Hello,

We are an agricultural research institute, and we need a four-wheeled electric rover that carries our sensors through orchards and along field edges. At present people walk these routes with the instruments. We expect to take 20 rovers a year.

It drives by radio or by its own computer, at 1.4 m/s or more, and carries 50 kg on the middle of its deck. With that load it must climb and hold a 15% slope on soft ground, and keep 70 mm of ground clearance when standing. Headlands are tight, so the turning radius, measured midway between the rear wheels, may be 2.3 m at most. It must not tear up the turf when it turns.

Our gates and trailer allow 1.4 m of length, 1.3 m of width even while turning, 1.4 m of height and 160 kg without payload.

It must carry these sensors:
- a spinning lidar, 103 mm across and 72 mm high, with a 1/4-20 screw, looking out at least 1.0 m above the ground
- a dome lidar, 65 x 65 x 60 mm
- a depth camera with two M3 threads 45 mm apart
- a 150 mm satellite antenna with a 5/8-11 thread

The supply is 48 V, with 1,400 W of rated power for drives and equipment together. A charge should last two hours of driving. We want to change the battery in the field without clearing the deck.

It will meet mud, rain splashes and bumps, but it is not hosed down. There must be an emergency stop on the rover and on the remote, and two people must be able to push a dead rover away. Our instruments change every season, so new ones should bolt on without drilling or welding the frame.

Kind regards

The designer's answer:

## What 190 kg on soft ground asks for

I budget 140 kg for the rover, so it weighs 190 kg loaded.

- **Wheel load:** 190 x 9.81 / 4 = 466 N. For a bump I take three times that, 1,400 N.
- **Climbing:** a 15% slope takes 276 N. Soft ground at a tenth of the weight takes 186 N. Together that is 462 N, or 69 N m at wheels of 150 mm radius.
- **Steering:** one front wheel held by a kerb with a force equal to its own load.

## Turning without tearing the turf

| Choice | Taken | Weighed against it | Why the other loses |
|---|---|---|---|
| Turning | steered front wheels | skid steering | it drags 190 kg sideways over the turf at every turn |
| Drive | one motor and a differential at the rear | four hub motors | four drivers, and motors and cables down in the mud |
| Springing | double wishbones | wheels fixed to the frame | on uneven ground one wheel hangs free, and a free rear wheel spins away the drive |
| Frame | slotted rails | welded tube | every new instrument needs a hole or a weld |

The wheelbase is 900 mm and the kingpins stand 800 mm apart. With the inner wheel at 30 degrees, the radius is 900 / tan 30 + 400 = 1,960 mm.

The body is a spine 410 mm wide between the wheels. A centre box, 520 mm long and as wide as the 740 mm deck, holds battery and electronics. The tyres stand outside the deck, so they can rise beside it.

## Wishbones around a short coil-over

The damper stands on a pin through both lower legs, 67 mm from the pivot. It moves 0.30 to 0.35 mm per millimetre of wheel travel. At the worst end the bump load becomes 1,400 / 0.302 = 4.6 kN.

- **Damper pin, 13.95 mm:** the load sits 88 and 47 mm from the legs. The moment is 4,600 x 88 x 47 / 135 = 141 N m, and the stress 530 MPa. S355 would yield, so the pin is quenched and tempered 42CrMo4, which yields at 750 MPa or more.
- **Lower legs, 20 x 20 x 3 mm tube:** even if one leg took the whole 1,400 N at 110 mm, that would be 154 N m, or about 176 MPa beside the pin's hole, half of S355's yield.
- **Spring, 149 N/mm:** this gives 149 x 0.312² = 14.5 N/mm at the wheel. The payload adds 123 N per wheel and sinks the rover by about 8.5 mm.

Pivots run in plastic bushes on steel sleeves, so they need no greasing. The rear lower wishbone has a second ball joint, which holds and sets the toe.

## One motor, 30:1

A 1,000 W, 3,000 rpm motor gives 3.18 N m. A 10:1 planetary gearbox and a 19:57 gear pair make 3.18 x 30 x 0.9 = 86 N m at 100 rpm, against the 69 N m needed. The speed is 1.57 m/s.

At the 190 N m peak the tooth force is 190 / 0.057 = 3.3 kN, so pinion and ring gear are case-hardened. The pinion runs in its own two bearings, and the keyed gearbox shaft that slides into it carries torque only. The motor therefore comes off with the gear case shut.

The spring brake holds 4 x 30 = 120 N m, or 800 N at the tyres. Its latching hand release lies behind a blind grommet in the rear wall.

## Steering against an 82 mm offset

The wheel centre lies 82 mm outside the kingpin, so the kerb case gives 466 x 0.082 = 38 N m. Straight ahead this asks about 36 N m of the servo, which is rated at 40. At full lock the inner wheel's steering lever shrinks from 80 to about 40 mm and the need grows to about 61 N m. That is above the rating but within the 90 N m peak; how long the servo bears it has to be worked out.

The drop arm meets two solid stops 2 degrees past the controller's limit. An absolute encoder reads the shaft, so no homing is needed.

## Sensors above, splashes outside

A 60 x 60 mm mast stands over two cross rails. It lifts the lidar's window to about 1,120 mm. The satellite antenna has its own post on the deck.

The middle deck is one sheet, 3 mm thick, with a rail under each edge. With 500 N in its widest bay, 175 mm between rails, it sags 0.185 x 500 x 175² / (70,000 x 27) = 1.5 mm.

Cables enter through glands with their domes under the deck. Each bay of the floor has a drain.

## Materials and processes for 20 a year

No moulds or dies pay at this volume. Sheet parts are laser-cut, and tabs or jig holes place forks, ribs and damper ears on the walls for welding.

| Pieces | Material | Process | What it asks of the shape |
|---|---|---|---|
| 24 rails, mast | 6063-T6 | sawn, drilled or tapped | square ends, core holes that suit M8 |
| Panels, decks, floor, tray, head | 5052-H32 | laser, some bent; head welded | one thickness, simple bends |
| Walls, ribs, forks, damper ears | S355 | laser, bent, welded | tabs and slots; bolt holes drilled in line after welding |
| Bulkheads | DC01 | laser, welded | flat |
| Wishbones | S355 tube and sheet; S235 eyes | sawn, coped, turned, welded | eyes reamed after welding |
| Knuckle blocks | 7075-T6 | milled | bearing seat bored in one set-up |
| Gear case | 6061-T6 | milled | two dowelled halves |
| Gears | 16MnCr5 | turned, hobbed, hardened, ground | ground bores and journals |
| Stub axles, output shafts | 42CrMo4 | turned, ground | |
| Camera brackets | PA12 | nylon powder printing | |

Bought parts are wheels, dampers, ball joints, bearings, differential, half shafts, gear motors, sensors, and the electronics other than the control board.

## Building it from the floor up

Floor and lower rails come first. Then the transaxle, steering servo, and tray with wired electronics drop in from above. The welded walls follow, then the splash walls, upper rails and wishbones. The battery, panels, deck, mast and wheels come last.

The battery leaves through the left side: eight panel screws, the plug and two keeper screws. The fuses stand just behind the right panel, whose leads have slack. The gear motor is meant to lift out once the computer and the rear deck are off. It has to be tilted past the upper rails, which is to be tested.

## Check against the brief

| Target | Verdict |
|---|---|
| 1.4 m/s | met, 1.57 m/s |
| Radio or own computer | both are wired to the drivers; the software isn't shown, to be tested |
| 50 kg on the deck | 1.5 mm sag standing; sensor leads cross the deck there, so the payload needs feet. Strength in a bump, at 3 x 500 = 1,500 N, isn't shown: the feet must stand over cross rails, or the sheet's stress be worked out |
| 15% slope | torque met, 69 of 86 N m climbing and 41 of 120 N m holding; grip to be tested |
| 70 mm clearance | 77 mm under the wishbones empty, about 74 mm loaded; the tyres' squeeze comes off this, to be tested: above 4 mm under 503 N each, larger or stiffer tyres are needed |
| Turning radius 2.3 m | met, 1.96 m |
| Length, height 1.4 m | met, 1.26 and 1.22 m |
| Width 1.3 m, wheels turned | met, 582 + 575 = 1,157 mm, and up to 21 mm more in a bump |
| 160 kg | 140 kg is an estimate, and a low one: the parts as drawn add up to about 155 kg, which leaves 5 kg; to be weighed, and the steel walls lightened if it is over. At 155 + 50 = 205 kg the loads worked out for 190 kg grow by 8%: climbing then takes 75 of 86 N m, holding 45 of 120 N m and steering straight ahead 39 of 40 N m, so close that a stronger servo may be needed, and a charge lasts 2.6 hours |
| Lidar at 1.0 m | met, about 1.12 m |
| 48 V, 1,400 W | met on ratings: 1,000 + 200 + about 120 W. Not yet met as battery input: both drives at full load would draw 31 A x 48 V + 120 W = about 1,600 W, so the control board must cap them together, which isn't in the model yet, at 1,400 - 120 = 1,280 W by slowing the rover, not by cutting its torque; with the servo at its 12 A peak, the motor keeps 1,280 - 576 = 704 W and still climbs the slope at about 704 x 0.72 / 462 = 1.1 m/s |
| Two hours | level soft ground takes 186 N x 1.57 m/s / 0.72 + 120 W = about 525 W, or 2.7 hours from 1,440 Wh; to be tested |
| Battery change | met, from the left side |
| Bolt-on instruments | met, free slots in mast and deck rails |
| The four sensors | three screwed on, met; the dome lidar is held by mounting tape, to be tested; if that fails, it needs a clamp |
| Unharmed turf | steered wheels and a differential; to be tested |
| Mud and splashes | to be tested |
| Emergency stops, pushing | two stop channels and a brake release; to be tested |

**Half-shaft pins:** at peak torque each shear plane of a 6 mm cross pin in a 16 mm shaft end would carry 95 / 0.016 = 5.9 kN, reversing with the drive. The pin would press on its hole in the shaft with 6 x 95,000 / (6 x 16²) = 371 MPa, where 42CrMo4 takes about 250 MPa. If one shears on a slope, the differential frees the other wheel too, and neither motor nor brake holds the rover. The pins are therefore 8 mm thick and the shaft ends 18 mm:
- **Pin:** each plane carries 95 / 0.018 = 5.3 kN, a quarter of the 21 kN at which it shears.
- **Shaft end:** the pin presses with 6 x 95,000 / (8 x 18²) = 220 MPa. The drilled section has 3.14 x 18³ / 16 - 8 x 18² / 6 = 713 mm³ against twisting, so it sees 95,000 / 713 = 133 MPa, where the steel, if smooth, bears about 300 MPa reversing. The hole's notch factor is still to be worked out: if it is above 2.2, the peak torque must be lowered.
- **Yoke:** it is bored to 18 mm, and the 7 mm of wall left take 4 x 95,000 / (8 x (32² - 18²)) = 68 MPa. It can't grow outside 32 mm, as the outer boots clear the kingpin studs by just 2.5 mm.

The reversing load still needs a test before release.

Still open:
- **Grip:** only the rear wheels drive. With half the weight on them, the slope needs a friction of about 0.5. If soft ground gives less, the front wheels must be driven too.
- **Steering:** the servo has no brake, so a dead rover's wheels can wander when pushed. A pin to hold the drop arm must be added.
- **Sealing:** the body is meant to shed splashes but has no IP rating. If water gets in, the side panels need gaskets.

design.py (build123d, millimetres) builds the pieces and their assembly, and ends with product, the parts list, where each made piece names the folder of its shop programs. Its other words: bodies: what moves as one, the first standing still; joins: how the copies of a body hold; joints: a tree, each at 0 in the pose drawn; stops: copies that meet at the end of a range; loops: pins that close a linkage; couples: gears, screws, belts and cables; rolls: how it runs on the floor; springs: their two ends; cables: drawn only; order: each copy with the way it comes from, and how far; show: about six seconds of the product at work; along: threaded on before the wire is fixed; slings: cloth or cord fast to two bodies; bends: pressed aside as the other moves; carries: the load of its use; yearly: how many are made in a year; spec: the ratings, loads, sizes and flows of such a product; drives: what moves each axis; tools: tool points with their payload; unit: two parts of one bought reducer or screw. Part 1 of 5:

FILE: design.py
"""Agricultural inspection rover: rail frame, four double wishbones, Ackermann steering, rear transaxle, sensor mast."""
import math
from collections import defaultdict
from contextlib import contextmanager

from build123d import *


# ---------------------------------------------------------------- frame: +x is the front, +y the left
DECK_L, DECK_W, DECK_Z = 1250, 740, 385
BELLY_Z = 100
SPINE_W = 410
BOX_L = 520
RAIL = 40  # 40 series profile, slot 8
SLOT, SLOT_LIP, SLOT_DEEP, SLOT_ROOM, SLOT_FLOOR = 8.2, 4.5, 12.2, 20, 13.2
RAIL_WALL, RAIL_CORE, RAIL_TAP = 2, 6.8, 26
HEAD_WAY = 15  # lets an M8 head through the lips, down to the slot's floor
END_X, SIDE_Y = (DECK_L - RAIL) / 2, (DECK_W - RAIL) / 2
SPINE_Y, POST_X = (SPINE_W - RAIL) / 2, (BOX_L - RAIL) / 2
TOP_Z, UPPER_Z, LOWER_Z = DECK_Z - RAIL / 2, DECK_Z - 1.5 * RAIL, BELLY_Z + RAIL / 2  # rail axes
SHELF_Z = BELLY_Z + RAIL  # top of the lower rails
CROSS_X = (100, 315, END_X)
CROSS_L, LOWER_L = DECK_W - 2 * RAIL, DECK_L - 2 * RAIL
SILL_L, TIE_L = BOX_L - 2 * RAIL, SPINE_W - 2 * RAIL
BOX_POST_L = DECK_Z - RAIL - BELLY_Z
END_POST_L = BOX_POST_L - RAIL
CAP_T, CAP_PEG = 3, RAIL_CORE + 0.08
ANGLE_L, ANGLE_W, ANGLE_T, ANGLE_HOLE = 38, 36, 5, 22  # corner bracket
CLEAR = {3: 3.4, 4: 4.5, 5: 5.5, 6: 6.6, 8: 9, 10: 11}  # clearance holes, ISO 273
PITCH = {3: 0.5, 4: 0.7, 5: 0.8, 6: 1, 8: 1.25, 10: 1.5, 12: 1.75, 16: 2}
CLINCH_HOLE = {4: 5.4, 6: 8.7}
LEAD_IN = 0.5

# ---------------------------------------------------------------- panels
PANEL_T, BULKHEAD_T, WALL_T, DECK_T, FLOOR_T = 2, 1.5, 3, 3, 2
PANEL_R = 3
EDGE_BREAK = 0.3  # on both rims of the outer sheets that are too large to tumble: cut, but not drawn
SIDE_SCREWS = [(s * x, z) for s in (1, -1) for x, z in ((155, TOP_Z), (POST_X, 317), (POST_X, 153), (155, LOWER_Z))]
END_SCREWS = [(s * y, z) for s in (1, -1) for y, z in ((125, TOP_Z), (SPINE_Y, 288), (SPINE_Y, 200), (125, LOWER_Z))]
BULKHEAD_SCREWS = [(SIDE_Y, 295), (SIDE_Y, 175)]
WALL_Y = SPINE_W / 2 + WALL_T  # outer face
WALL_X0 = BOX_L / 2 + BULKHEAD_T
TIE_WINDOW = (380, 226, 56, 92, 16)  # x, z, width, height, corner: it clears the tie rod with the bump rubber half squeezed
TIE_WINDOW_SWEEP = 32  # radius of its corner beside the upper fork's weld
GAITER_T, GAITER_FLANGE, GAITER_NECK = 0.8, (48, 60), 72  # a fabric bellows shuts that window round the tie rod
GAITER_FOLDS = [(42, 54), (24, 30), (38, 46), (20, 24), (33, 38), (17, 20), (27, 30), (14, 16), (21, 22)]  # half width and half height inside, 7 apart
HAND_HOLE, HAND_HOLE_AT = 60, (345, 262)  # to the brake's release lever, behind a blind grommet
JIG_HOLE, JIG_PINS = 4, 7  # the jig's pins set each fork on its wall; the holes are then plug welded
TAB_L, TAB_PLAY, EAR_TAB, RIB_TAB = WALL_T - 0.5, 0.2, (310, 330), (205, 245)  # ears and ribs stand in slots of the wall
YOKE_WINDOW = 38
SPLASH_X, SPLASH_T, SPLASH_FOOT, SPLASH_GAP = CROSS_X[1] - RAIL / 2, 2, 28, 1  # two sheets shut the centre box off from the wheel bays
SPLASH_SCREW_Y, SPLASH_FOOT_HOLE = 120, 17
SPLASH_HOLES = {1: {"servo": (0, 325), "angle": (0, 210)},
                -1: {"yellow": (-95, 268), "green": (-77, 268), "blue": (-59, 268), "encoder": (-165, 210), "brake": (-140, 210)}}  # y, z
DECK_EDGE = 6  # the rails show this much beside the plates
DECK_SEAM, SEAM_X = 3, CROSS_X[1] + 10  # both seams lie on cross rails, outside the splash walls
SEAL_STRIP = 4  # its width before the plates squeeze it
DECK_SCREWS = [*((x, s * SIDE_Y) for x in (357, 523) for s in (1, -1)), *((END_X, y) for y in (-270, 0, 270))]
HATCH_SCREWS = [(e * x, s * y) for e in (1, -1) for s in (1, -1) for x, y in ((190, SIDE_Y), (CROSS_X[1], 150))]
FLOOR_SCREWS = [(e * x, s * y) for e in (1, -1) for s in (1, -1) for x, y in ((490, SPINE_Y), (190, SIDE_Y))] + [(e * END_X, 0) for e in (1, -1)]
FLOOR_DRAINS = [(s * x, s * y) for s in (1, -1) for x, y in ((400, 0), (0, 270))] + [(0, 0)]  # one in each bay
GLAND_THREAD, GLAND_HOLE = 12, 12.2  # M12 x 1.5, one cable each, the domes under the deck
GLANDS = {"lidars": (200, -285), "switch": (45, -60), "hub": (200, 130), "router": (-222, 62)}  # for leads with bare ends
WIDE_GLAND_THREAD, WIDE_GLAND_HOLE, WIDE_GLAND_AT = 25, 25.2, (-205, -95)  # M25 x 1.5: plugs pass its 17.8 bore, then the slit insert goes round the leads
WIDE_GLAND_LEADS = {"computer": ((-3.5, -3.5), 4.5), "bus": ((3.5, -3.5), 4.5), "data": ((-3.5, 3.5), 4.5), "receiver": ((3.5, 3.5), 5.5)}  # place, diameter
UPPER_ROW, LOWER_ROW = 282, 204
ISOLATOR_X, LAMP_X, STOP_X = -102, (-34, 34), 106
ISOLATOR_STEM, ISOLATOR_TURN = 12, 90  # from on to off, held at both by the switch's own detent
METER_X, DATA_X, CHARGE_X = -102, 0, 106
BUTTON_HOLE, DATA_HOLE, CHARGE_HOLE, METER_HOLE = 22.3, 24, 30.5, (45.5, 26.5)
DATA_SCREW = 20

# ---------------------------------------------------------------- suspension; y counts from the middle outward
AXLE_X, WHEEL_Y, HUB_Z = 450, 482, 150
KINGPIN_Y = 400
PIVOT_Y, PIVOT_Z = 232, (150, 270)
ARM_DROP = 60
LEG_X = (420, 555)
ARM_X = sum(LEG_X) / 2
ARM_SLOPE = 30
LEG, TUBE_R = 20, 2
TUBE_WALL = {"Upper leg": 2, "Lower leg": 3, "Cross tube": 2, "Toe cross tube": 3}
LEG_START = 6
BAR, BAR_L, BAR_CAP = 25, 156, (23, 3)
BAR_Y = PIVOT_Y + ARM_DROP / math.tan(math.radians(ARM_SLOPE))  # inner face of the cross tube
TOE_X = 525  # second ball joint of the rear lower wishbone
BRACE_T, BRACE_W, BRACE_REACH = 3, 12, 52
EYE_D, EYE_BORE, EYE_L = 22, 14, 27.2
BUSH_BORE, BUSH_L, BUSH_FLANGE, BUSH_T = 12, 12, 20, 1
SLEEVE_D, SLEEVE_BORE, SLEEVE_L = 11.95, 8.2, 30
CLEVIS_T, CLEVIS_H, CLEVIS_BEND, CLEVIS_CORNER = 3, 26, 3, 8
PIVOT_HOLE, CLEVIS_GAP = 8.2, SLEEVE_L + 0.3
BOSS_D, BOSS_COLLAR, BOSS_OUT, BOSS_HOLE, BOSS_TAP = 17.9, 22, 15, 18, 26
BALL_D, BALL_RISE, BALL_STUD, SOCKET_D = 18, 15, 10, 28
BALL_SHANK, BALL_REACH = 12, 46
TOE_REACH, TOE_BORE = 78, 12.2  # the toe end's long shank slides through its boss; the nuts on both sides set the toe
SHORT_STUD, LONG_STUD, STUD_HOLE = 16, 28, 10.2  # in a tapped plate with a jam nut; through a plain hole with a lock nut
SHOCK_X, SHOCK_TOP = 508, (260, 318)
PIN_AT = 67  # the damper stands on a pin through both lower legs, this far from the pivot
SHOCK_LOW = (PIVOT_Y + PIN_AT * math.cos(math.radians(ARM_SLOPE)), PIVOT_Z[0] - PIN_AT * math.sin(math.radians(ARM_SLOPE)))
SHOCK_L = math.dist(SHOCK_TOP, SHOCK_LOW)
SHOCK_OPEN, SHOCK_STROKE = 210, 40  # between the eyes when drawn out; metal to metal
BUMP_RUBBER = (24, 23)  # across, long: it meets the body at 33 mm of wheel travel
SHOCK_EYE_D, SHOCK_FOOT_D, SHOCK_EYE_W = 22, 26, 19.7
PIN_D, PIN_HOLE, PIN_TAP, PIN_L = 13.95, 14, 16, LEG_X[1] - LEG_X[0] + LEG + 0.6
PIN_SPACER = (14.2, 20)
PIN_SPACER_L = [abs(SHOCK_X - x) - LEG / 2 - 10.2 for x in LEG_X]
EAR_T, EAR_R, EAR_GAP, EAR_HOLE = 4, 13, 20, 10.2
SPRING_D, SPRING_WIRE, SPRING_COILS, SPRING_SEAT = 44, 8.5, 8, 28
SPRING_L = 140
SPRING_FREE = 147  # 149 N/mm: the rated load takes 8 mm at the wheel; it still presses at full droop
PISTON_Z, PISTON_T = 105, 10
ROD_COLLAR, SEAT_RIM_D, SEAT_RIM_H = 20, 26, 4  # the slotted spring seat's rim cups the rod's collar, so that it can't slide off
RIB_T, RIB_DEEP, RIB_Z = 3, 24, (147, 303)  # inside the walls, behind the damper ears and the forks
EAR_X = [SHOCK_X + s * (EAR_GAP + EAR_T) / 2 for s in (-1, 1)]
WALL_SCREWS = [(END_X, 222), *((x, z) for x in (340, 545) for z in (UPPER_Z, LOWER_Z))]
WALL_SCREWS += [(x, LOWER_Z) for x in (LEG_X[0], SHOCK_X)]  # under the ribs

# ---------------------------------------------------------------- knuckle and hub; v counts from the kingpin outward
BLOCK_W, BLOCK_H, BLOCK_V = 84, 70, (43, 86)
BLOCK_CORNER = 3
BEARING_BORE, BEARING_D, BEARING_W = 20, 47, 14  # 6204
BEARING_V = (46, 66)
BEARING_SEAT, BEARING_JOURNAL = BEARING_D - 0.03, BEARING_BORE + 0.012  # P7 in aluminium and m5, for sealed bearings with C3 clearance
BLOCK_THROAT = 41
CLIP_V, CLIP_T, CLIP_GROOVE, CLIP_SLOT = BEARING_V[1] + BEARING_W, 1.75, 49.5, 1.85  # DIN 472
PLATE_T, PLATE_NOSE, PLATE_TAP = 10, 13, 17
PLATE_SCREWS, PLATE_DOWELS = [(-27, 64), (27, 64)], [(-27, 52), (27, 52)]
DOWEL, DOWEL_DRILL, DOWEL_DEEP = 6, 5.85, 10
DOWEL_SLOT = (7, DOWEL + 0.03)  # long, wide: a plate or cover is located by its first dowel, and only clocked by its second
ARM_SCREW_V, ARM_Z, ARM_T, ARM_FOOT, ARM_TAP = (52, 76), 0, 15, 14, 13
ARM_DOWEL_V = sum(ARM_SCREW_V) / 2
STEER_BALL = (-80, -42)
SPACER_L = BEARING_V[1] - BEARING_V[0] - BEARING_W
INNER_SPACER, OUTER_SPACER = (20.2, 27), (41, 46.8)
HUB_V, FLANGE_V, HUB_END = CLIP_V, (87, 97), 108
HUB_NOSE, HUB_D, HUB_PILOT = 28, 90, 39.8
STUD_PCD, STUD_L, STUD_HEAD, STUD_KNURL = 68, 24, (15, 3.5), 10.58  # pressed in from behind
STUD_BORE, STUD_SINK = 10.5, (16, 4)
STUB_D, STUB_COLLAR, STUB_THREAD, STUB_END = 20, 28, 16, 133  # its nut is tightened to 120 N m
STUB_SEAT_END, STUB_RELIEF, STUB_NECK = 105, 3, 13
STUB_HEAD, HUB_SEAT = 38, 19.97
HUB_KEY, HUB_KEY_V = (6, 20), 93  # DIN 6885
KEY_DEPTH = {6: (3.5, 2.8)}  # in the shaft, in the hub
TYRE_D, TYRE_W, RIM_D, RIM_FLANGE, RIM_W = 300, 115, 152, 180, 90  # 12 x 5.00-6
TREAD_COUNT, TREAD_DEEP, TREAD_W = 30, 3, 2.6
DISC_T = 3

# ---------------------------------------------------------------- transaxle and half shafts
DRIVE_Z = HUB_Z + ARM_DROP
MODULE, PINION_TEETH, RING_TEETH, BACKLASH = 2, 19, 57, 0.12
GEAR_GAP = MODULE * (PINION_TEETH + RING_TEETH) / 2
CASE_Y, CASE_T = 118, 50  # parting plane, depth of each half
CASE_BACK, CASE_FRONT, CASE_TOP, CASE_FOOT = 74, 130, 74, 65
CASE_ROUND = (70, 20, 8)
RING_ROOM, PINION_ROOM, ROOM_DEEP, ROOM_BLEND = 61.5, 42, 31, 8
CAGE_BEARING = (30, 47, 9)  # 6906, on the cage and on the pinion: the inner rings are pressed on, the outer rings slide
CASE_SEAT, END_FLOAT = CAGE_BEARING[1] + 0.02, 0.4  # H7; play along each shaft
SEAL_D, SEAL_W, CASE_MOUTH, CASE_RELIEF, RELIEF_DEEP = 35, 7, 24, 41, 41  # the seals go in from outside
CASE_SCREWS = [(-62, -38), (-48, 48), (50, 61), (116, 61), (116, -32), (52, -52)]
CASE_DOWELS = [(-66, 14), (90, -54)]
PRY_NOTCH, PRY_X = (12, 5, 2), (10, 80)  # long, deep, wide: a lever in these parts the halves
CASE_FEET = (-58, 112)
FOOT_TAP, CASE_TAP, SINK = 15, 17, 11
BASE_T, BASE_X = 5, (-545, -300)
BASE_SCREW_X = (-533, -312)
PILOT_D, PILOT_L, MOTOR_PCD = 60, 3, 70  # flange of an 80 mm planetary gearbox
GEARBOX_SHAFT_D, GEARBOX_SHAFT_L, GEARBOX_SHOULDER = 20, 40, 4  # and its output
GEARBOX_KEY, GEARBOX_KEY_AT = (6, 28), 22
MOTOR_PLATE, MOTOR_PLATE_T, MOTOR_PLATE_SCREW, MOTOR_PLATE_TAP = (108, 120), 10, (44, 50), 12  # stays on the gearbox; its screws lie outside the motor
SPIGOT_D, CONE_SINK = CAGE_BEARING[1] - 0.02, {6: 13.8, 8: 18.2}  # countersinks for ISO 10642
RING_Y, RING_W, PINION_W = (89, 105), 16, 24
CAGE_D, CAGE_L, CAGE_FLANGE, CAGE_FLANGE_T, RING_PCD = 72, 60, 100, 8, 87
PINION_JOURNAL, PINION_SHOULDER = CAGE_BEARING[0] + 0.015, 32.5  # m5
PINION_BORE = GEARBOX_SHAFT_D + 0.02
GEAR_MOUTH, RING_SINK = 0.4, 6.5
BEVEL_MODULE, SIDE_TEETH, SPIDER_TEETH = 2.5, 16, 12
SHAFT_D, SHAFT_FLATS, SHAFT_FLAT_L, SHAFT_GAP = 19.95, 14, 14, 7
TAIL_D, TAIL_PIN, CROSS_PIN = 17.97, 8.5, 8  # the inner pin goes in between the wall and the boot
YOKE_D, YOKE_L, YOKE_HUB, YOKE_BORE = 32, 34, 16, 18  # DIN 808, bored wider for the thicker shaft ends
CARDAN_Y = SPINE_W / 2 - 1 + YOKE_L
CARDAN_V = CARDAN_Y - PIVOT_Y
ARM_REACH = math.hypot(KINGPIN_Y - PIVOT_Y, ARM_DROP)
UCF_SIDE, UCF_BOLTS, UCF_T, UCF_H = 86, 64, 12, 33.3  # UCF204
UCF_HOLE = 12  # in flange and wall: the bearing floats 2 mm each way, until the shaft has centred it
SHIELD_R, SHIELD_T, SHIELD_RIM = 24, 1, 6.5  # each joint lies in grease between a ball-shaped shield on the shaft and a rubber boot on the yoke
BOOT_T, BOOT_LIP, BOOT_SQUEEZE = 1.5, (5.5, 7.5), 0.2  # the lip lies this far past the cross

# ---------------------------------------------------------------- steering
SERVO_X, SERVO_Z = 413, 210  # flange face and axis
SERVO_BRACKET_T, SERVO_FOOT, SERVO_BEND = 5, 70, 8
SERVO_WEB = (176, 56, 28)  # half widths at foot, shoulder and top
SERVO_SCREW_X = (437, 470)
DROP_R, DROP_SPREAD, DROP_T, DROP_HUB = 70, 18, 15, 17
DROP_EAR, DROP_SLIT, PINCH_AT = 28, 2, 19
DROP_X = AXLE_X + STEER_BALL[0] + BALL_RISE
DROP_RANGE = 26.2  # the controller's limit: inner wheel 30, outer 22 degrees
STOP_D, STOP_L, STOP_AT, STOP_ANGLE = 18, 22, 44, DROP_RANGE + 2
TIE_INNER = (AXLE_X + STEER_BALL[0], DROP_SPREAD, SERVO_Z + DROP_R)
TIE_OUTER = (AXLE_X + STEER_BALL[0], KINGPIN_Y + STEER_BALL[1], HUB_Z + ARM_Z + ARM_T / 2 + BALL_RISE)
TIE_ROD_FLATS, TIE_ROD_GAP, TIE_ROD_TAP = 19, 27, 24
TIE_ROD_L = round(math.dist(TIE_INNER, TIE_OUTER) - 2 * TIE_ROD_GAP)
ENCODER_POSTS, ENCODER_POST_L = [(-48, -6), (48, -6)], 45
MAGNET_HEAD, ENCODER_SHROUD = (13, 8), 13.5  # the shroud reaches over the magnet and the shaft's end

# ---------------------------------------------------------------- battery and electronics
TRAY_T, TRAY_L, TRAY_W = 3, 434, 734
TRAY_SCREWS = [(e * 205, s * y) for e in (1, -1) for s in (1, -1) for y in (SPINE_Y, SIDE_Y)]
TRAY_Z = SHELF_Z + TRAY_T
BATTERY, BATTERY_Y = (320, 230, 150), 95
BATTERY_PLUG, BATTERY_PLUG_AT, BATTERY_PLUG_IN = (35, 48, 16), (115, 75), 15  # SB50, on the face with the handle
PLUG_GRIP = 0.04
GUIDE, GUIDE_X, GUIDE_SPACER = (36, 220, 10), 179, 12
STRAP_T, STRAP_W, STRAP_BEND, STRAP_IN, STRAP_PLAY = 2, 100, 2, 162, 1.5  # the pack slides under it
STRAP_SCREWS = [(e * 180, BATTERY_Y + s * 35) for e in (1, -1) for s in (1, -1)]
PAD, PAD_SQUEEZED, PAD_Z = (180, 28, 10), 7.5, 24  # softest sponge, ASTM D1056 2A0, under 15 kPa at a quarter: 75 N at most push the keeper home
KEEPER_T, KEEPER_BEND, KEEPER_W, KEEPER_H, KEEPER_FOOT, KEEPER_HOLE = 3, 3, 200, 40, 33, (78, 22)
KEEPER_Y = BATTERY[1] / 2 + PAD_SQUEEZED  # from the pack's middle
KEEPER_SCREWS = {s: [(e * KEEPER_HOLE[0], BATTERY_Y + s * (KEEPER_Y + KEEPER_HOLE[1])) for e in (1, -1)] for s in (1, -1)}
SERVO_CABLE = 9
CLIPS = {"battery": (205, SPINE_Y), "isolator": (24, -SPINE_Y), "deck": (-58, -SPINE_Y)}  # under the upper spine rails
BUFFER_D, BUFFER_H = 20, 20
RACK_L, RACK_W, RACK_T, RACK_Y = 400, 256, 4, -166
RACK_Z = TRAY_Z + BUFFER_H + RACK_T
BUFFERS = [(e * 172, RACK_Y + s * 116) for e in (1, -1) for s in (1, -1)]
UNIT_FOOT = 3
UNITS = {  # centre, body, screw offsets; all fuses stand in the front row, just behind the control panel
    "Traction driver": ((-95, -95), (130, 90, 48), [(e * 71, s * 22) for e in (1, -1) for s in (1, -1)]),
    "Contactor": ((25, -80), (46, 50, 62), [(0, s * 32) for s in (1, -1)]),
    "Fuse block": ((20, -260), (66, 64, 30), [(s * 39, 0) for s in (1, -1)]),
    "Steering driver": ((160, -130), (64, 96, 34), [(0, s * 55) for s in (1, -1)]),
    "Converter 24 V": ((-155, -174), (62, 62, 30), [(s * 37, 0) for s in (1, -1)]),
    "Converter 12 V": ((-65, -174), (62, 62, 30), [(s * 37, 0) for s in (1, -1)]),
    "Converter 5 V": ((25, -174), (62, 62, 30), [(s * 37, 0) for s in (1, -1)]),
    "Minus bar": ((98, -175), (24, 70, 18), [(0, s * 42) for s in (1, -1)]),
    "Precharge resistor": ((160, -206), (50, 16, 16), [(s * 31, 0) for s in (1, -1)]),
    "Inertial unit": ((90, -62), (44, 40, 20), [(s * 28, 0) for s in (1, -1)]),
    "Precharge relay": ((90, -104), (40, 28, 26), [(s * 26, 0) for s in (1, -1)]),
    "Outlet block": ((140, -242), (76, 28, 22), [(s * 44, 0) for s in (1, -1)]),
    "Charge diode": ((110, -278), (44, 28, 16), [(s * 28, 0) for s in (1, -1)]),
}
BOARD, BOARD_AT, BOARD_POST = (110, 66, 1.6), (-90, -258), 10
BOARD_CORNER, BOARD_HOLE = 2, 3.2
BOARD_HOLES = [(e * 50, s * 28) for e in (1, -1) for s in (1, -1)]
PLUGS = {"brake": (-38, 25), "supply": (-24, 25), "contactor": (-7, 25), "drivers": (11, 26), "computer": (24.5, 26), "steering angle": (37, 26),
         "panel": (-30, -25), "radio": (30, -25), "inertial": (10, -26)}  # no two sockets are alike

# ---------------------------------------------------------------- mast and head
MAST, MAST_X, MAST_TOP = 60, 190, 890
MAST_SLOT_AT, MAST_LIP, MAST_DEEP, MAST_ROOM, MAST_FLOOR = 15, 2.5, 9, 16.5, 8.6  # 30 series, slot 8
FOOT_T, FOOT_X, FOOT_W = 8, (CROSS_X[0] - RAIL / 2, SEAM_X), 200  # it stands on the deck, over two cross rails
FOOT_SCREWS = [(x, s * 80) for x in CROSS_X[:2] for s in (1, -1)]
TOP_FACE = DECK_Z + DECK_T
MAST_Z = TOP_FACE + FOOT_T
MAST_L = MAST_TOP - MAST_Z
MAST_CORES = [(e * MAST_SLOT_AT, s * MAST_SLOT_AT) for e in (1, -1) for s in (1, -1)]
GUSSET, GUSSET_W, GUSSET_T, GUSSET_HOLE = 58, 58, 5, 32
HEAD_X, HEAD_W, HEAD_H, HEAD_T = (110, 322), 324, 166, 2
HEAD_BEND, HEAD_LIP, HEAD_HEEL, BEZEL_W = 2, 22, 11, 9
LIDAR_X = 208
HEAD_TOP = MAST_TOP + HEAD_H
LID_SCREWS = [(x, y) for x in (HEAD_X[0] + 14, HEAD_X[1] - 14) for y in (-125, 125)]
CABLE_HOLE, CABLE_BORE = 14, 10
LID_HOLES, FLOOR_HOLE = [(146, -64), (165, 78)], (252, 45)
RISER_D, RISER_H, RISER_BORE = 104, 31, 7
LIDAR_PIN, LIDAR_PINS = (4, 40, 5), [(0, s * 44.45) for s in (1, -1)]  # across, long, into the lidar; its holes are 3 1/2 inch apart
LIDAR_D, LIDAR_BASE, LIDAR_WINDOW, LIDAR_CAP = 103.3, 12, 44, 16
LIDAR_Z = HEAD_TOP + RISER_H
LIDAR_TOP = LIDAR_Z + LIDAR_BASE + LIDAR_WINDOW + LIDAR_CAP
DOME_SIDE, DOME_BODY, DOME_R, DOME_AHEAD = 65, 34, 21, 5
BEAK_W, BEAK_PLATE, BEAK_Z, BEAK_T, BEAK_L, BEAK_ROOT, BEAK_NOSE = 150, 184, (897, 1034), 5, 105, 92, 28
BEAK_SCREWS = [(s * 84, z) for s in (1, -1) for z in (910, 1022)]
DEPTH_CAMERA, DEPTH_SCREW = (25, 90, 25), 22.5
DEPTH_Z = BEAK_Z[1] - 16
EYE_Z, EYE_SIDE, EYE_DEEP, EYE_ARM, EYE_SCREW, EYE_FOOT_Z = 819, 38, 14, 30, 14, 811
SWITCH, SWITCH_Z, SWITCH_EAR = (28, 24, 130), 545, 73
INTERFACE, INTERFACE_AT = (26, 84, 56), (-72, 985)
SPLITTER, SPLITTER_AT = (14, 24, 50), (-135, 995)
HUB_BOX, HUB_AT = (110, 44, 18), (232, -122)
INLINE_PLUG = ((185, -178, 680), (154, -178, 728))  # its two ends

# ---------------------------------------------------------------- on the deck
GNSS_AT, GNSS_BASE, GNSS_SCREW = (18, -SIDE_Y + 4), (108, 32, 6), 40
GNSS_POST_D, GNSS_POST_L, GNSS_FOOT_D, GNSS_THREAD, GNSS_THREAD_L = 18, 86, 28, 15.875, 14  # 5/8-11
GNSS_PITCH = 25.4 / 11
GNSS_D, GNSS_H = 150, 63
ROUTER, ROUTER_AT, ROUTER_SCREW = (90, 90, 24), (-165, 150), 51
RECEIVER, RECEIVER_AT, RECEIVER_SCREW = (80, 110, 24), (-72, 120), 61
ROUTER_AERIAL, RECEIVER_AERIAL, AERIAL_L = (29, -31), (-24, 0), 198
COMPUTER, COMPUTER_AT, COMPUTER_SCREW = (170, 230, 32), (-395, 8), (50, 122)
LAPTOP, LAPTOP_HINGE, LAPTOP_OPEN = (218, 364, 16), -270, 16
REMOTE, REMOTE_AT = (128, 218), (478, -196)
KEYBOARD, KEYBOARD_AT = (426, 128, 18), (384, 268)
TAPE_AT, KNIFE_AT = (-287, -238), (-535, -295)

ADD, CUT = Mode.ADD, Mode.SUBTRACT
FOOT_ON = (Align.CENTER, Align.CENTER, Align.MIN)
ALONG_X, ALONG_Y = Plane.YZ, Plane(origin=(0, 0, 0), x_dir=(0, 0, 1), z_dir=(0, 1, 0))  # points are (y, z) and (z, x)


def sin(a):
    return math.sin(math.radians(a))


def cos(a):
    return math.cos(math.radians(a))


def ring_of(pcd, count, start=0):
    return [(pcd / 2 * cos(start + 360 * k / count), pcd / 2 * sin(start + 360 * k / count)) for k in range(count)]


def rods(d, z0, z1, at=((0, 0),), plane=Plane.XY, mode=ADD):
    """Cylinders from z0 to z1 along the plane's normal."""
    with Locations(*[plane.location * Pos(a, b, min(z0, z1)) for a, b in at]):
        Cylinder(d / 2, abs(z1 - z0), align=FOOT_ON, mode=mode)


def holes(d, z0, z1, at=((0, 0),), plane=Plane.XY):
    rods(d, z0, z1, at, plane, CUT)


def tapped(m, face, way, depth, at=((0, 0),), plane=Plane.XY, beyond=3):
    """A blind thread, and its core hole some pitches deeper."""
    holes(m, face, face + way * depth, at, plane)
    holes(round(m - PITCH[m] + 0.01, 1), face, face + way * (depth + beyond * PITCH[m]), at, plane)


def dowelled(face, way, at, plane=Plane.XY):
    """A blind reamed hole, and its drilled hole a little deeper."""
    holes(DOWEL, face, face + way * DOWEL_DEEP, at, plane)
    holes(DOWEL_DRILL, face, face + way * (DOWEL_DEEP + 2), at, plane)


def dowel_slot(pair, z0, z1):
    """A slot for the second dowel of a pair, in line with the first."""
    (a, b), (c, d) = pair
    with BuildSketch(Plane.XY.offset(z0)) as slot:
        with Locations((c, d)):
            SlotOverall(*DOWEL_SLOT, rotation=math.degrees(math.atan2(d - b, c - a)))
    extrude(slot.sketch, amount=z1 - z0, mode=CUT)


def countersunk(m, face, way, thickness, at):
    holes(CLEAR[m], face, face + way * thickness, at)
    for a, b in at:
        with Locations(Plane((a, b, face), z_dir=(0, 0, way))):
            Cone(CONE_SINK[m] / 2, CLEAR[m] / 2, (CONE_SINK[m] - CLEAR[m]) / 2, align=FOOT_ON, mode=CUT)


def slab(x0, x1, y0, y1, z0, z1, mode=ADD):
    with Locations(((x0 + x1) / 2, (y0 + y1) / 2, (z0 + z1) / 2)):
        Box(abs(x1 - x0), abs(y1 - y0), abs(z1 - z0), mode=mode)


def outline(points, plane=Plane.XY):
    """A sketch through (a, b) or (a, b, corner radius)."""
    with BuildSketch(plane) as sketch:
        with BuildLine():
            Polyline(*[p[:2] for p in points], close=True)
        make_face()
        for a, b, r in (p for p in points if len(p) == 3):
            fillet(sketch.vertices().sort_by_distance((a, b, 0))[0], r)
    return sketch.sketch


def turned(points, mode=ADD):
    """A body of revolution about z, through (radius, z)."""
    revolve(outline(points, Plane.XZ), Axis.Z, mode=mode)


def prism(points, z0, z1, plane=Plane.XY, mode=ADD):
    extrude(outline(points, plane.offset(z0)), amount=z1 - z0, dir=plane.z_dir, mode=mode)


def rounded(x0, x1, y0, y1, r):
    return [(x0, y0, r), (x1, y0, r), (x1, y1, r), (x0, y1, r)]


def hexagon(flats, z0, z1, mode=ADD):
    prism(ring_of(flats / cos(30), 6), z0, z1, mode=mode)


def plate(points, t, bores=(), windows=()):
    """A flat piece about its middle plane; bores are (diameter, places)."""
    with BuildPart() as piece:
        prism(points, -t / 2, t / 2)
        for window in windows:
            prism(window, -t, t, mode=CUT)
        for d, at in bores:
            holes(d, -t, t, at)
    return piece.part


def tube(outer, bore, length, edge=0.3):
    with BuildPart() as piece:
        a, b = bore / 2, outer / 2
        turned([(a + edge, 0), (b - edge, 0), (b, edge), (b, length - edge), (b - edge, length), (a + edge, length), (a, length - edge), (a, edge)])
    return piece.part


def key_seat(key, shaft, middle):
    """A round-ended keyway on the +x side of a shaft along z."""
    width, length = key
    with BuildSketch(Plane.YZ.offset(shaft / 2 - KEY_DEPTH[width][0])) as seat:
        with Locations((0, middle)):
            SlotOverall(length, width, rotation=90)
    extrude(seat.sketch, amount=width, mode=CUT)


def mouth(d, z, way, edge=LEAD_IN, x=0):
    """The lead-in chamfer of a bore that goes in toward `way`."""
    with Locations(Plane((x, 0, z), z_dir=(0, 0, way))):
        Cone(d / 2 + edge, d / 2, edge, align=FOOT_ON, mode=CUT)


def keyed_bore(bore, width, z0, z1):
    holes(bore, z0, z1)
    slab(0, bore / 2 + KEY_DEPTH[width][1], -width / 2, width / 2, z0, z1, CUT)


# ================================================================ frame
def turns(points, count=4):
    return [[(a * cos(360 * k / count) - b * sin(360 * k / count), a * sin(360 * k / count) + b * cos(360 * k / count)) for a, b in points] for k in range(count)]


def rail_section():
    """Outline and corner voids of the 40 x 40 profile."""
    h, inner = RAIL / 2, RAIL / 2 - RAIL_WALL
    half = [(SLOT / 2, h), (SLOT / 2, h - SLOT_LIP), (7, h - SLOT_LIP), (7, inner), (SLOT_ROOM / 2, inner),
            (SLOT_ROOM / 2, h - SLOT_DEEP + (SLOT_ROOM - SLOT_FLOOR) / 2), (SLOT_FLOOR / 2, h - SLOT_DEEP)]
    side = [(h, h - 1), (h - 1, h), *half, *[(-a, b) for a, b in half[::-1]]]
    near = SLOT_ROOM / 2 + 1.7
    return sum(turns(side), []), turns([(near, near), (inner + 0.3, near), (inner + 0.3, inner + 0.3), (near, inner + 0.3)])


def mast_section():
    """Outline and middle void of the 60 x 60 profile."""
    h = MAST / 2
    half = [(SLOT / 2, h), (SLOT / 2, h - MAST_LIP), (MAST_ROOM / 2, h - MAST_LIP), (MAST_ROOM / 2, h - MAST_DEEP + (MAST_ROOM - MAST_FLOOR) / 2), (MAST_FLOOR / 2, h - MAST_DEEP)]
    slot = [*half, *[(-a, b) for a, b in half[::-1]]]
    side = [(h, h - 1), (h - 1, h), *[(a + s * MAST_SLOT_AT, b) for s in (1, -1) for a, b in slot]]
    void = [(9, 9), (9, 19), (4.5, 23.5), (4.5, 27.5), (-4.5, 27.5), (-4.5, 23.5), (-9, 19)]
    return sum(turns(side), []), [sum(turns(void), [])]


def rail(length, across=(), down=(), through=(), threads=False):
    """A rail along x about its middle. Bolts go in from +y at `across` and from +z at `down`; `through` are plain upright holes."""
    shape, voids = rail_section()
    with BuildPart() as piece:
        prism(shape, -length / 2, length / 2, ALONG_X)
        for void in voids:
            prism(void, -length / 2, length / 2, ALONG_X, CUT)
        holes(RAIL_CORE, -length / 2, length / 2, plane=ALONG_X)
        for end in {True: (1, -1), False: (), "top": (1,)}[threads]:
            holes(8, end * length / 2, end * (length / 2 - RAIL_TAP), plane=ALONG_X)
        for plane, at, sunk in ((ALONG_Y, [(0, x) for x in across], True), (Plane.XY, [(x, 0) for x in down], True), (Plane.XY, [(x, 0) for x in through], False)):
            if at:
                holes(CLEAR[8], -RAIL, RAIL, at, plane)
            if at and sunk:
                holes(HEAD_WAY, RAIL / 2 - SLOT_LIP, RAIL, at, plane)
    return piece.part


def both(*values):
    return [s * v for v in values for s in (1, -1)]


RAILS = {
    "Deck side rail": dict(length=DECK_L, across=both(*CROSS_X), down=both(POST_X)),
    "Deck cross rail": dict(length=CROSS_L, down=both(SPINE_Y), threads=True),
    "Upper spine rail": dict(length=DECK_L, through=both(END_X)),
    "Lower spine rail": dict(length=LOWER_L, threads=True),
    "Sill": dict(length=SILL_L, threads=True),
    "End tie": dict(length=TIE_L),
    "End post": dict(length=END_POST_L, across=[(RAIL - END_POST_L) / 2], threads="top"),
    "Box post": dict(length=BOX_POST_L, across=[(RAIL - BOX_POST_L) / 2], threads="top"),
}


def make_deck_side_rail():
    return rail(**RAILS["Deck side rail"])


def make_deck_cross_rail():
    return rail(**RAILS["Deck cross rail"])


def make_upper_spine_rail():
    return rail(**RAILS["Upper spine rail"])


def make_lower_spine_rail():
    return rail(**RAILS["Lower spine rail"])


def make_sill():
    return rail(**RAILS["Sill"])


def make_end_tie():
    return rail(**RAILS["End tie"])


def make_end_post():
    return rail(**RAILS["End post"])


def make_box_post():
    return rail(**RAILS["Box post"])


# ================================================================ panels, drawn at their heights above the floor
def window(x, z, width, height, r):
    return rounded(x - width / 2, x + width / 2, z - height / 2, z + height / 2, r)


SIDE_OUTLINE = rounded(-BOX_L / 2, BOX_L / 2, BELLY_Z, DECK_Z, PANEL_R)
DATA_SCREWS = [(DATA_X + x, LOWER_ROW) for x in both(DATA_SCREW)]
UCF_HOLES = [(a, b) for a in both(UCF_BOLTS / 2) for b in both(UCF_BOLTS / 2)]
UNDER_DECK, UNDER_RAIL = DECK_Z - SPLASH_GAP, DECK_Z - RAIL
RAIL_GAPS = [(x - RAIL / 2 - SPLASH_GAP, x + RAIL / 2 + SPLASH_GAP) for x in CROSS_X[1:]]  # the walls reach up to the deck between the cross rails
WALL_OUTLINE = [(WALL_X0, BELLY_Z, 1), (DECK_L / 2, BELLY_Z, 1), (DECK_L / 2, UNDER_RAIL, 1), (RAIL_GAPS[1][0], UNDER_RAIL), (RAIL_GAPS[1][0], UNDER_DECK, 1), (RAIL_GAPS[0][1], UNDER_DECK, 1),
                (RAIL_GAPS[0][1], UNDER_RAIL), (RAIL_GAPS[0][0], UNDER_RAIL), (RAIL_GAPS[0][0], UNDER_DECK, 1), (WALL_X0, UNDER_DECK, 1)]


def make_control_panel():
    return plate(SIDE_OUTLINE, PANEL_T, [
        (CLEAR[6], SIDE_SCREWS), (BUTTON_HOLE, [(x, UPPER_ROW) for x in (ISOLATOR_X, *LAMP_X, STOP_X)]),
        (DATA_HOLE, [(DATA_X, LOWER_ROW)]), (CLEAR[4], DATA_SCREWS), (CHARGE_HOLE, [(CHARGE_X, LOWER_ROW)])],
        [window(METER_X, LOWER_ROW, *METER_HOLE, 0.5)])


def make_battery_panel():
    return plate(SIDE_OUTLINE, PANEL_T, [(CLEAR[6], SIDE_SCREWS)])


def make_end_panel():
    return plate(rounded(-SPINE_W / 2, SPINE_W / 2, BELLY_Z, DECK_Z, PANEL_R), PANEL_T, [(CLEAR[6], END_SCREWS)])


RIB_X = {1: (*EAR_X, *LEG_X), -1: (*EAR_X, LEG_X[1])}  # at the rear, the flange bearing stands in for the first fork's rib
JIG_HOLES = [(x, z + dz) for x in LEG_X for z in PIVOT_Z for dz in both(JIG_PINS)]


def wall_slots(e):
    tabs = [(x, EAR_T, EAR_TAB) for x in EAR_X] + [(x, RIB_T, RIB_TAB) for x in RIB_X[e]]
    return [[p[:2] for p in window(x, (low + high) / 2, t + TAB_PLAY, high - low + TAB_PLAY, 0)] for x, t, (low, high) in tabs]


def make_front_wall():
    opening = window(*TIE_WINDOW)
    opening[2] = (*opening[2][:2], TIE_WINDOW_SWEEP)
    return plate(WALL_OUTLINE, WALL_T, [(CLEAR[8], WALL_SCREWS), (JIG_HOLE, JIG_HOLES)], [opening, *wall_slots(1)])


def make_rear_wall():
    return plate(WALL_OUTLINE, WALL_T, [(CLEAR[8], WALL_SCREWS), (JIG_HOLE, JIG_HOLES), (YOKE_WINDOW, [(AXLE_X, DRIVE_Z)]), (HAND_HOLE, [HAND_HOLE_AT]),
                                        (UCF_HOLE, [(AXLE_X + a, DRIVE_Z + b) for a, b in UCF_HOLES])], wall_slots(-1))


def make_bulkhead():
    a, b, step = SPINE_W / 2, DECK_W / 2 - 4, DECK_W / 2 - RAIL - SPLASH_GAP
    return plate([(a, BELLY_Z, 1), (b, BELLY_Z, 1), (b, UNDER_RAIL, 1), (step, UNDER_RAIL), (step, UNDER_DECK, 1), (a, UNDER_DECK, 1)], BULKHEAD_T, [(CLEAR[6], BULKHEAD_SCREWS)])


def bent_angle(t, r, foot, upright, foot_holes, upright_holes=()):
    """A bent angle: the foot lies on z = 0 toward +x, the upright's back on x = 0; `upright` is half of its outline, as (y, z) from the bend upward."""
    half, top = upright[0][0], upright[-1][1]
    with BuildPart() as piece:
        prism([(0, 0, r + t), (foot, 0), (foot, t), (t, t, r), (t, top), (0, top)], -SPINE_W, SPINE_W, Plane.XZ)
        prism([(-half, 0), (half, 0), *upright, *[(-y, z) for y, z in upright[::-1]]], 0, foot, ALONG_X, Mode.INTERSECT)
        for d, at in foot_holes:
            holes(d, 0, t, at)
        for d, at in upright_holes:
            holes(d, 0, t, at, ALONG_X)
    return piece.part


def splash_wall(e):
    """Sizes of the sheet at the end e, notched for the four spine rails; heights count from the floor pan."""
    between, full = TIE_L / 2 - SPLASH_GAP, SPINE_W / 2 - SPLASH_GAP
    low, high = RAIL + SPLASH_GAP, UPPER_Z - RAIL / 2 - BELLY_Z - SPLASH_GAP
    screws_at = both(SPLASH_SCREW_Y)
    return (SPLASH_T, SPLASH_T, SPLASH_FOOT, [(between, low), (full, low), (full, high), (between, high), (between, UNDER_DECK - BELLY_Z - 4)],
            [(CLINCH_HOLE[6], [(SPLASH_FOOT_HOLE, y) for y in screws_at])],
            [(CLEAR[6], [(y, TOP_Z - BELLY_Z) for y in screws_at]), (CABLE_HOLE, [(-e * y, z - BELLY_Z) for y, z in SPLASH_HOLES[e].values()])])


def make_front_splash_wall():
    return bent_angle(*splash_wall(1))


def make_rear_splash_wall():
    return bent_angle(*splash_wall(-1))


def tab(x, low, high):
    """Corners of a tab on the edge at x, from its upper end."""
    return [(x, high), (x - TAB_L, high), (x - TAB_L, low), (x, low)]


def make_wall_rib():
    low, high = RIB_Z
    return plate([(0, low), (RIB_DEEP, low, 10), (RIB_DEEP, high, 10), (0, high), *tab(0, *RIB_TAB)], RIB_T)


SPLASH_FEET = [(x, y) for x in both(SPLASH_X - SPLASH_FOOT_HOLE) for y in both(SPLASH_SCREW_Y)]


def make_floor_pan():
    x, y, a, b = DECK_L / 2 - 2, SPINE_W / 2 - 2, BOX_L / 2 - 2, DECK_W / 2 - 2
    quarter = [(x, y), (a, y), (a, b)]
    half = [*quarter, *[(-p, q) for p, q in quarter[::-1]]]
    return plate([(p, q, 4) for p, q in half + [(-p, -q) for p, q in half]], FLOOR_T, [(CLEAR[6], FLOOR_SCREWS + SPLASH_FEET), (8, FLOOR_DRAINS)])


DECK_X, DECK_Y = DECK_L / 2 - DECK_EDGE, DECK_W / 2 - DECK_EDGE
COMPUTER_SCREWS = [(COMPUTER_AT[0] + a, COMPUTER_AT[1] + b) for a in both(COMPUTER_SCREW[0]) for b in both(COMPUTER_SCREW[1])]
ROUTER_SCREWS = [(ROUTER_AT[0], ROUTER_AT[1] + b) for b in both(ROUTER_SCREW)]
RECEIVER_SCREWS = [(RECEIVER_AT[0], RECEIVER_AT[1] + b) for b in both(RECEIVER_SCREW)]
GNSS_SCREWS = [(GNSS_AT[0] + a, -SIDE_Y) for a in both(GNSS_SCREW)]


def make_front_deck():
    return plate(rounded(SEAM_X + DECK_SEAM, DECK_X, -DECK_Y, DECK_Y, PANEL_R), DECK_T, [(CLEAR[6], DECK_SCREWS)])


def make_middle_deck():
    """One unbroken roof over the centre box, with a rail under each edge."""
    return plate(rounded(-SEAM_X, SEAM_X, -DECK_Y, DECK_Y, PANEL_R), DECK_T, [(CLEAR[6], HATCH_SCREWS + GNSS_SCREWS + FOOT_SCREWS), (GLAND_HOLE, GLANDS.values()),
                 (WIDE_GLAND_HOLE, [WIDE_GLAND_AT]), (CLINCH_HOLE[4], ROUTER_SCREWS + RECEIVER_SCREWS)])


def make_deck_seal():
    with BuildPart() as strip:
        Box(SEAL_STRIP, 2 * DECK_Y, DECK_T, align=FOOT_ON)
    return strip.part


def make_rear_deck():
    return plate(rounded(-DECK_X, -SEAM_X - DECK_SEAM, -DECK_Y, DECK_Y, PANEL_R), DECK_T, [(CLEAR[6], [(-x, y) for x, y in DECK_SCREWS]), (CLINCH_HOLE[4], COMPUTER_SCREWS)])


# ================================================================ wishbones
def box_tube(side, wall, x0, x1):
    outer, inner = side / 2, side / 2 - wall
    prism(rounded(-outer, outer, -outer, outer, TUBE_R), x0, x1, ALONG_X)
    slab(x0, x1, -inner, inner, -inner, inner, CUT)


LEG_L = (BAR_Y - PIVOT_Y) / cos(ARM_SLOPE)
BAR_HOLES = {"Cross tube": [AXLE_X - ARM_X], "Toe cross tube": [AXLE_X - ARM_X, TOE_X - ARM_X]}


def wishbone_leg(name, pins=()):
    """From the pivot along x; coped for the eye, mitred for the cross tube."""
    with BuildPart() as leg:
        box_tube(LEG, TUBE_WALL[name], LEG_START, LEG_L + LEG)
        split(bisect_by=Plane((LEG_L, 0, 0), z_dir=(cos(ARM_SLOPE), 0, sin(ARM_SLOPE))), keep=Keep.BOTTOM)
        holes(EYE_D, -LEG, LEG, plane=ALONG_Y)
        for x in pins:
            holes(PIN_HOLE, -LEG, LEG, [(0, x)], ALONG_Y)
    return leg.part


def make_upper_leg():
    return wishbone_leg("Upper leg")


def make_lower_leg():
    return wishbone_leg("Lower leg", [PIN_AT])


def cross_tube(name):
    with BuildPart() as bar:
        box_tube(BAR, TUBE_WALL[name], -BAR_L / 2, BAR_L / 2)
        holes(BOSS_HOLE, -BAR, BAR, [(x, 0) for x in BAR_HOLES[name]])
    return bar.part


def make_cross_tube():
    return cross_tube("Cross tube")


def make_toe_cross_tube():
    return cross_tube("Toe cross tube")


def make_tube_cap():
    """Keeps the cross tube square where a leg twists it."""
    h = BAR_CAP[0] / 2
    return plate(rounded(-h, h, -h, h, 1), BAR_CAP[1])


def make_wishbone_brace():
    """A V from both legs to the middle of the cross tube, which lies on y = 0."""
    half, run = (LEG_X[1] - LEG_X[0] - LEG) / 2, BRACE_W * math.sqrt(2)
    side = [(half - BRACE_REACH + run, 0), (half, run - BRACE_REACH), (half, -BRACE_REACH), (half - 3, -BRACE_REACH), (half - BRACE_REACH + 5, -8, 4)]
    return plate(side + [(-p[0], *p[1:]) for p in side[::-1]], BRACE_T)


def make_pivot_eye():
    return tube(EYE_D, EYE_BORE, EYE_L, LEAD_IN)


def make_pivot_sleeve():
    return tube(SLEEVE_D, SLEEVE_BORE, SLEEVE_L)


BOSS_PROFILE = [(BOSS_D / 2 - 0.5, -BAR), (BOSS_D / 2, 0.5 - BAR), (BOSS_D / 2, 0), (BOSS_COLLAR / 2, 0), (BOSS_COLLAR / 2, BOSS_OUT - 1), (BOSS_COLLAR / 2 - 1, BOSS_OUT)]


def make_joint_boss():
    """Tapped M12 for a ball joint's shank; its collar seats on z = 0."""
    with BuildPart() as boss:
        turned([(0, -BAR), *BOSS_PROFILE, (0, BOSS_OUT)])
        tapped(BALL_SHANK, BOSS_OUT, -1, BOSS_TAP)
    return boss.part


def make_toe_boss():
    with BuildPart() as boss:
        turned([(0, -BAR), *BOSS_PROFILE, (0, BOSS_OUT)])
        holes(TOE_BORE, -BAR, BOSS_OUT)
    return boss.part


CLEVIS_REACH = PIVOT_Y - WALL_Y
FORK_JIG_HOLES = [(0, y) for y in both(JIG_PINS)]


def make_pivot_bracket():
    """A bent fork: its back on z = 0, the bolt along x."""
    inner, tip = CLEVIS_GAP / 2, CLEVIS_REACH + CLEVIS_H / 2
    outer, r = inner + CLEVIS_T, CLEVIS_BEND
    with BuildPart() as fork:
        prism([(-outer, 0, r + CLEVIS_T), (outer, 0, r + CLEVIS_T), (outer, tip), (inner, tip), (inner, CLEVIS_T, r), (-inner, CLEVIS_T, r), (-inner, tip), (-outer, tip)],
              -CLEVIS_H / 2, CLEVIS_H / 2, Plane.XZ)
        h = CLEVIS_H / 2
        prism([(-h, 0), (h, 0), (h, tip, CLEVIS_CORNER), (-h, tip, CLEVIS_CORNER)], -outer, outer, ALONG_X, Mode.INTERSECT)
        holes(PIVOT_HOLE, -outer, outer, [(0, CLEVIS_REACH)], ALONG_X)
        holes(JIG_HOLE, 0, CLEVIS_T, FORK_JIG_HOLES)
    return fork.part


def make_damper_ear():
    """The bolt is at the origin, the wall toward -x."""
    root = WALL_Y - SHOCK_TOP[0]
    return plate([(root, -42), (EAR_R, -EAR_R, 10), (EAR_R, EAR_R, 12), (root, 22), *tab(root, *(z - SHOCK_TOP[1] for z in EAR_TAB))], EAR_T, [(EAR_HOLE, [(0, 0)])])


def make_damper_pin():
    r, end, c = PIN_D / 2, PIN_L / 2, LEAD_IN
    with BuildPart() as bar:
        turned([(0, -end), (r - c, -end), (r, c - end), (r, end - c), (r - c, end), (0, end)])
        for s in (1, -1):
            tapped(6, s * end, -s, PIN_TAP)
    return bar.part


def make_long_pin_spacer():
    return tube(PIN_SPACER[1], PIN_SPACER[0], PIN_SPACER_L[0])


def make_short_pin_spacer():
    return tube(PIN_SPACER[1], PIN_SPACER[0], PIN_SPACER_L[1])


def make_spring():
    with BuildPart() as spring:
        rods(SPRING_D, 0, SPRING_L)
        holes(SPRING_D - 2 * SPRING_WIRE, 0, SPRING_L)
    return spring.part

# ================================================================ knuckle and hub
def make_knuckle_block():
    """z runs outward from the kingpin, y is upright."""
    (v0, v1), w, h = BLOCK_V, BLOCK_W / 2, BLOCK_H / 2
    with BuildPart() as block:
        prism(rounded(-w, w, -h, h, BLOCK_CORNER), v0, v1)
        holes(BLOCK_THROAT, v0, v1)
        holes(BEARING_SEAT, BEARING_V[0], v1)
        holes(CLIP_GROOVE, CLIP_V, CLIP_V + CLIP_SLOT)
        mouth(BEARING_SEAT, v1, -1)
        for s in (1, -1):
            tapped(8, s * h, -s, PLATE_TAP, [(v, u) for u, v in PLATE_SCREWS], ALONG_Y, 2)
            tapped(8, s * w, -s, ARM_TAP, [(ARM_Z, v) for v in ARM_SCREW_V], ALONG_X, 2)
            dowelled(s * h, -s, [(v, u) for u, v in PLATE_DOWELS], ALONG_Y)
            dowelled(s * w, -s, [(ARM_Z, ARM_DOWEL_V)], ALONG_X)
    return block.part


SEAT_U, SEAT_V = BLOCK_W / 2 - 4, (BLOCK_V[0] - 1, BLOCK_V[1] - 4)
TOE_U = TOE_X - AXLE_X
PLATE_SEAT = [(SEAT_U, SEAT_V[1], 6), (-SEAT_U, SEAT_V[1], 6), (-SEAT_U, SEAT_V[0], 10), (-PLATE_NOSE, -PLATE_NOSE, 14)]
PLATE_HOLES = [(CLEAR[8], PLATE_SCREWS), (DOWEL, PLATE_DOWELS[:1]), (BALL_STUD, [(0, 0)])]


def ball_plate(nose, bores=()):
    with BuildPart() as piece:
        add(plate([*PLATE_SEAT, *nose], PLATE_T, [*PLATE_HOLES, *bores]))
        dowel_slot(PLATE_DOWELS, -PLATE_T, PLATE_T)
    return piece.part


def make_knuckle_plate():
    return ball_plate([(PLATE_NOSE, -PLATE_NOSE, 14), (SEAT_U, SEAT_V[0], 10)])


def make_toe_plate():
    n = PLATE_NOSE
    return ball_plate([(TOE_U + n, -n, 11), (TOE_U + n, n, 11), (SEAT_U, 28, 12)], [(STUD_HOLE, [(TOE_U, 0)])])


def make_steering_arm():
    (u, v), face, end = STEER_BALL, -BLOCK_W / 2, BLOCK_V[1] - 1
    with BuildPart() as arm:
        prism([(face, end, 1), (face - ARM_FOOT, end, 2), (face - ARM_FOOT, 38, 15), (u - 17, v - 7, 11), (u + 7, v - 17, 11), (face, 24, 20)], -ARM_T / 2, ARM_T / 2)
        holes(STUD_HOLE, -ARM_T, ARM_T, [STEER_BALL])
        holes(CLEAR[8], face, face - ARM_FOOT, [(at, 0) for at in ARM_SCREW_V], ALONG_X)
        holes(DOWEL, face, face - ARM_FOOT, [(ARM_DOWEL_V, 0)], ALONG_X)
    return arm.part


def make_inner_spacer():
    return tube(INNER_SPACER[1], INNER_SPACER[0], SPACER_L)


def make_outer_spacer():
    return tube(OUTER_SPACER[1], OUTER_SPACER[0], SPACER_L)


TAIL_V = CARDAN_V + YOKE_L  # where the outer yoke ends
STUB_OUTER = [(STUB_COLLAR / 2, BEARING_V[0]), (BEARING_JOURNAL / 2, BEARING_V[0]), (BEARING_JOURNAL / 2, HUB_V - 1), (HUB_SEAT / 2, HUB_V - 0.5),
              (HUB_SEAT / 2, STUB_SEAT_END - 1), (HUB_SEAT / 2 - 1, STUB_SEAT_END), (STUB_NECK / 2, STUB_SEAT_END),
              (STUB_NECK / 2, STUB_SEAT_END + STUB_RELIEF), (STUB_THREAD / 2, STUB_SEAT_END + STUB_RELIEF), (STUB_THREAD / 2, STUB_END - 1.5), (STUB_THREAD / 2 - 1.5, STUB_END)]
FRONT_STUB_INNER = [(STUB_COLLAR / 2 - 1, STUB_HEAD), (STUB_COLLAR / 2, STUB_HEAD + 1)]
TAIL_L = YOKE_L - YOKE_HUB - 1
REAR_STUB_INNER = [(TAIL_D / 2 - 1, TAIL_V - TAIL_L), (TAIL_D / 2, TAIL_V - TAIL_L + 1), (TAIL_D / 2, TAIL_V), (STUB_COLLAR / 2, TAIL_V)]


def make_front_stub_axle():
    with BuildPart() as stub:
        turned([(0, STUB_HEAD), *FRONT_STUB_INNER, *STUB_OUTER, (0, STUB_END)])
        key_seat(HUB_KEY, STUB_D, HUB_KEY_V)
    return stub.part


def make_rear_stub_axle():
    with BuildPart() as stub:
        turned([(0, TAIL_V - TAIL_L), *REAR_STUB_INNER, *STUB_OUTER, (0, STUB_END)])
        key_seat(HUB_KEY, STUB_D, HUB_KEY_V)
        holes(CROSS_PIN, -STUB_D, STUB_D, [(0, TAIL_V - TAIL_PIN)], ALONG_X)
    return stub.part


STUDS = ring_of(STUD_PCD, 4, 45)
HUB_PROFILE = [(HUB_NOSE / 2 - 0.5, HUB_V), (HUB_NOSE / 2, HUB_V + 0.5), (HUB_NOSE / 2, FLANGE_V[0]), (HUB_D / 2 - 1, FLANGE_V[0]), (HUB_D / 2, FLANGE_V[0] + 1),
               (HUB_D / 2, FLANGE_V[1] - 1), (HUB_D / 2 - 1, FLANGE_V[1]), (HUB_PILOT / 2, FLANGE_V[1]), (HUB_PILOT / 2, HUB_END - 1), (HUB_PILOT / 2 - 1, HUB_END)]


def make_hub():
    with BuildPart() as hub:
        turned([(0, HUB_V), *HUB_PROFILE, (0, HUB_END)])
        keyed_bore(STUB_D, HUB_KEY[0], HUB_V, HUB_END)
        mouth(STUB_D, HUB_V, 1)
        mouth(STUB_D, HUB_END, -1)
        holes(STUD_BORE, *FLANGE_V, STUDS)
        holes(STUD_SINK[0], FLANGE_V[0], FLANGE_V[0] + STUD_SINK[1], STUDS)
    return hub.part


# ================================================================ transaxle
CASE_OUTLINE = [(-CASE_BACK, -CASE_FOOT, CASE_ROUND[2]), (CASE_FRONT, -CASE_FOOT, CASE_ROUND[2]), (CASE_FRONT, CASE_TOP, CASE_ROUND[1]), (-CASE_BACK, CASE_TOP, CASE_ROUND[0])]
MOTOR_SCREWS = ring_of(MOTOR_PCD, 4, 45)
SEAT_DEEP = ROOM_DEEP + CAGE_BEARING[2] + END_FLOAT / 2
CASE_STEPS = [(CASE_SEAT, SEAT_DEEP), (CASE_RELIEF, RELIEF_DEEP)]  # diameter, depth
MOTOR_PLATE_SCREWS = [(a, b) for a in both(MOTOR_PLATE_SCREW[0]) for b in both(MOTOR_PLATE_SCREW[1])]
SPIGOT_L = CASE_T - SEAT_DEEP


def gear_room():
    with BuildSketch() as room:
        Circle(RING_ROOM)
        with Locations((GEAR_GAP, 0)):
            Circle(PINION_ROOM)
        fillet([v for v in room.vertices() if abs(v.Y) > 1], ROOM_BLEND)
    return room.sketch
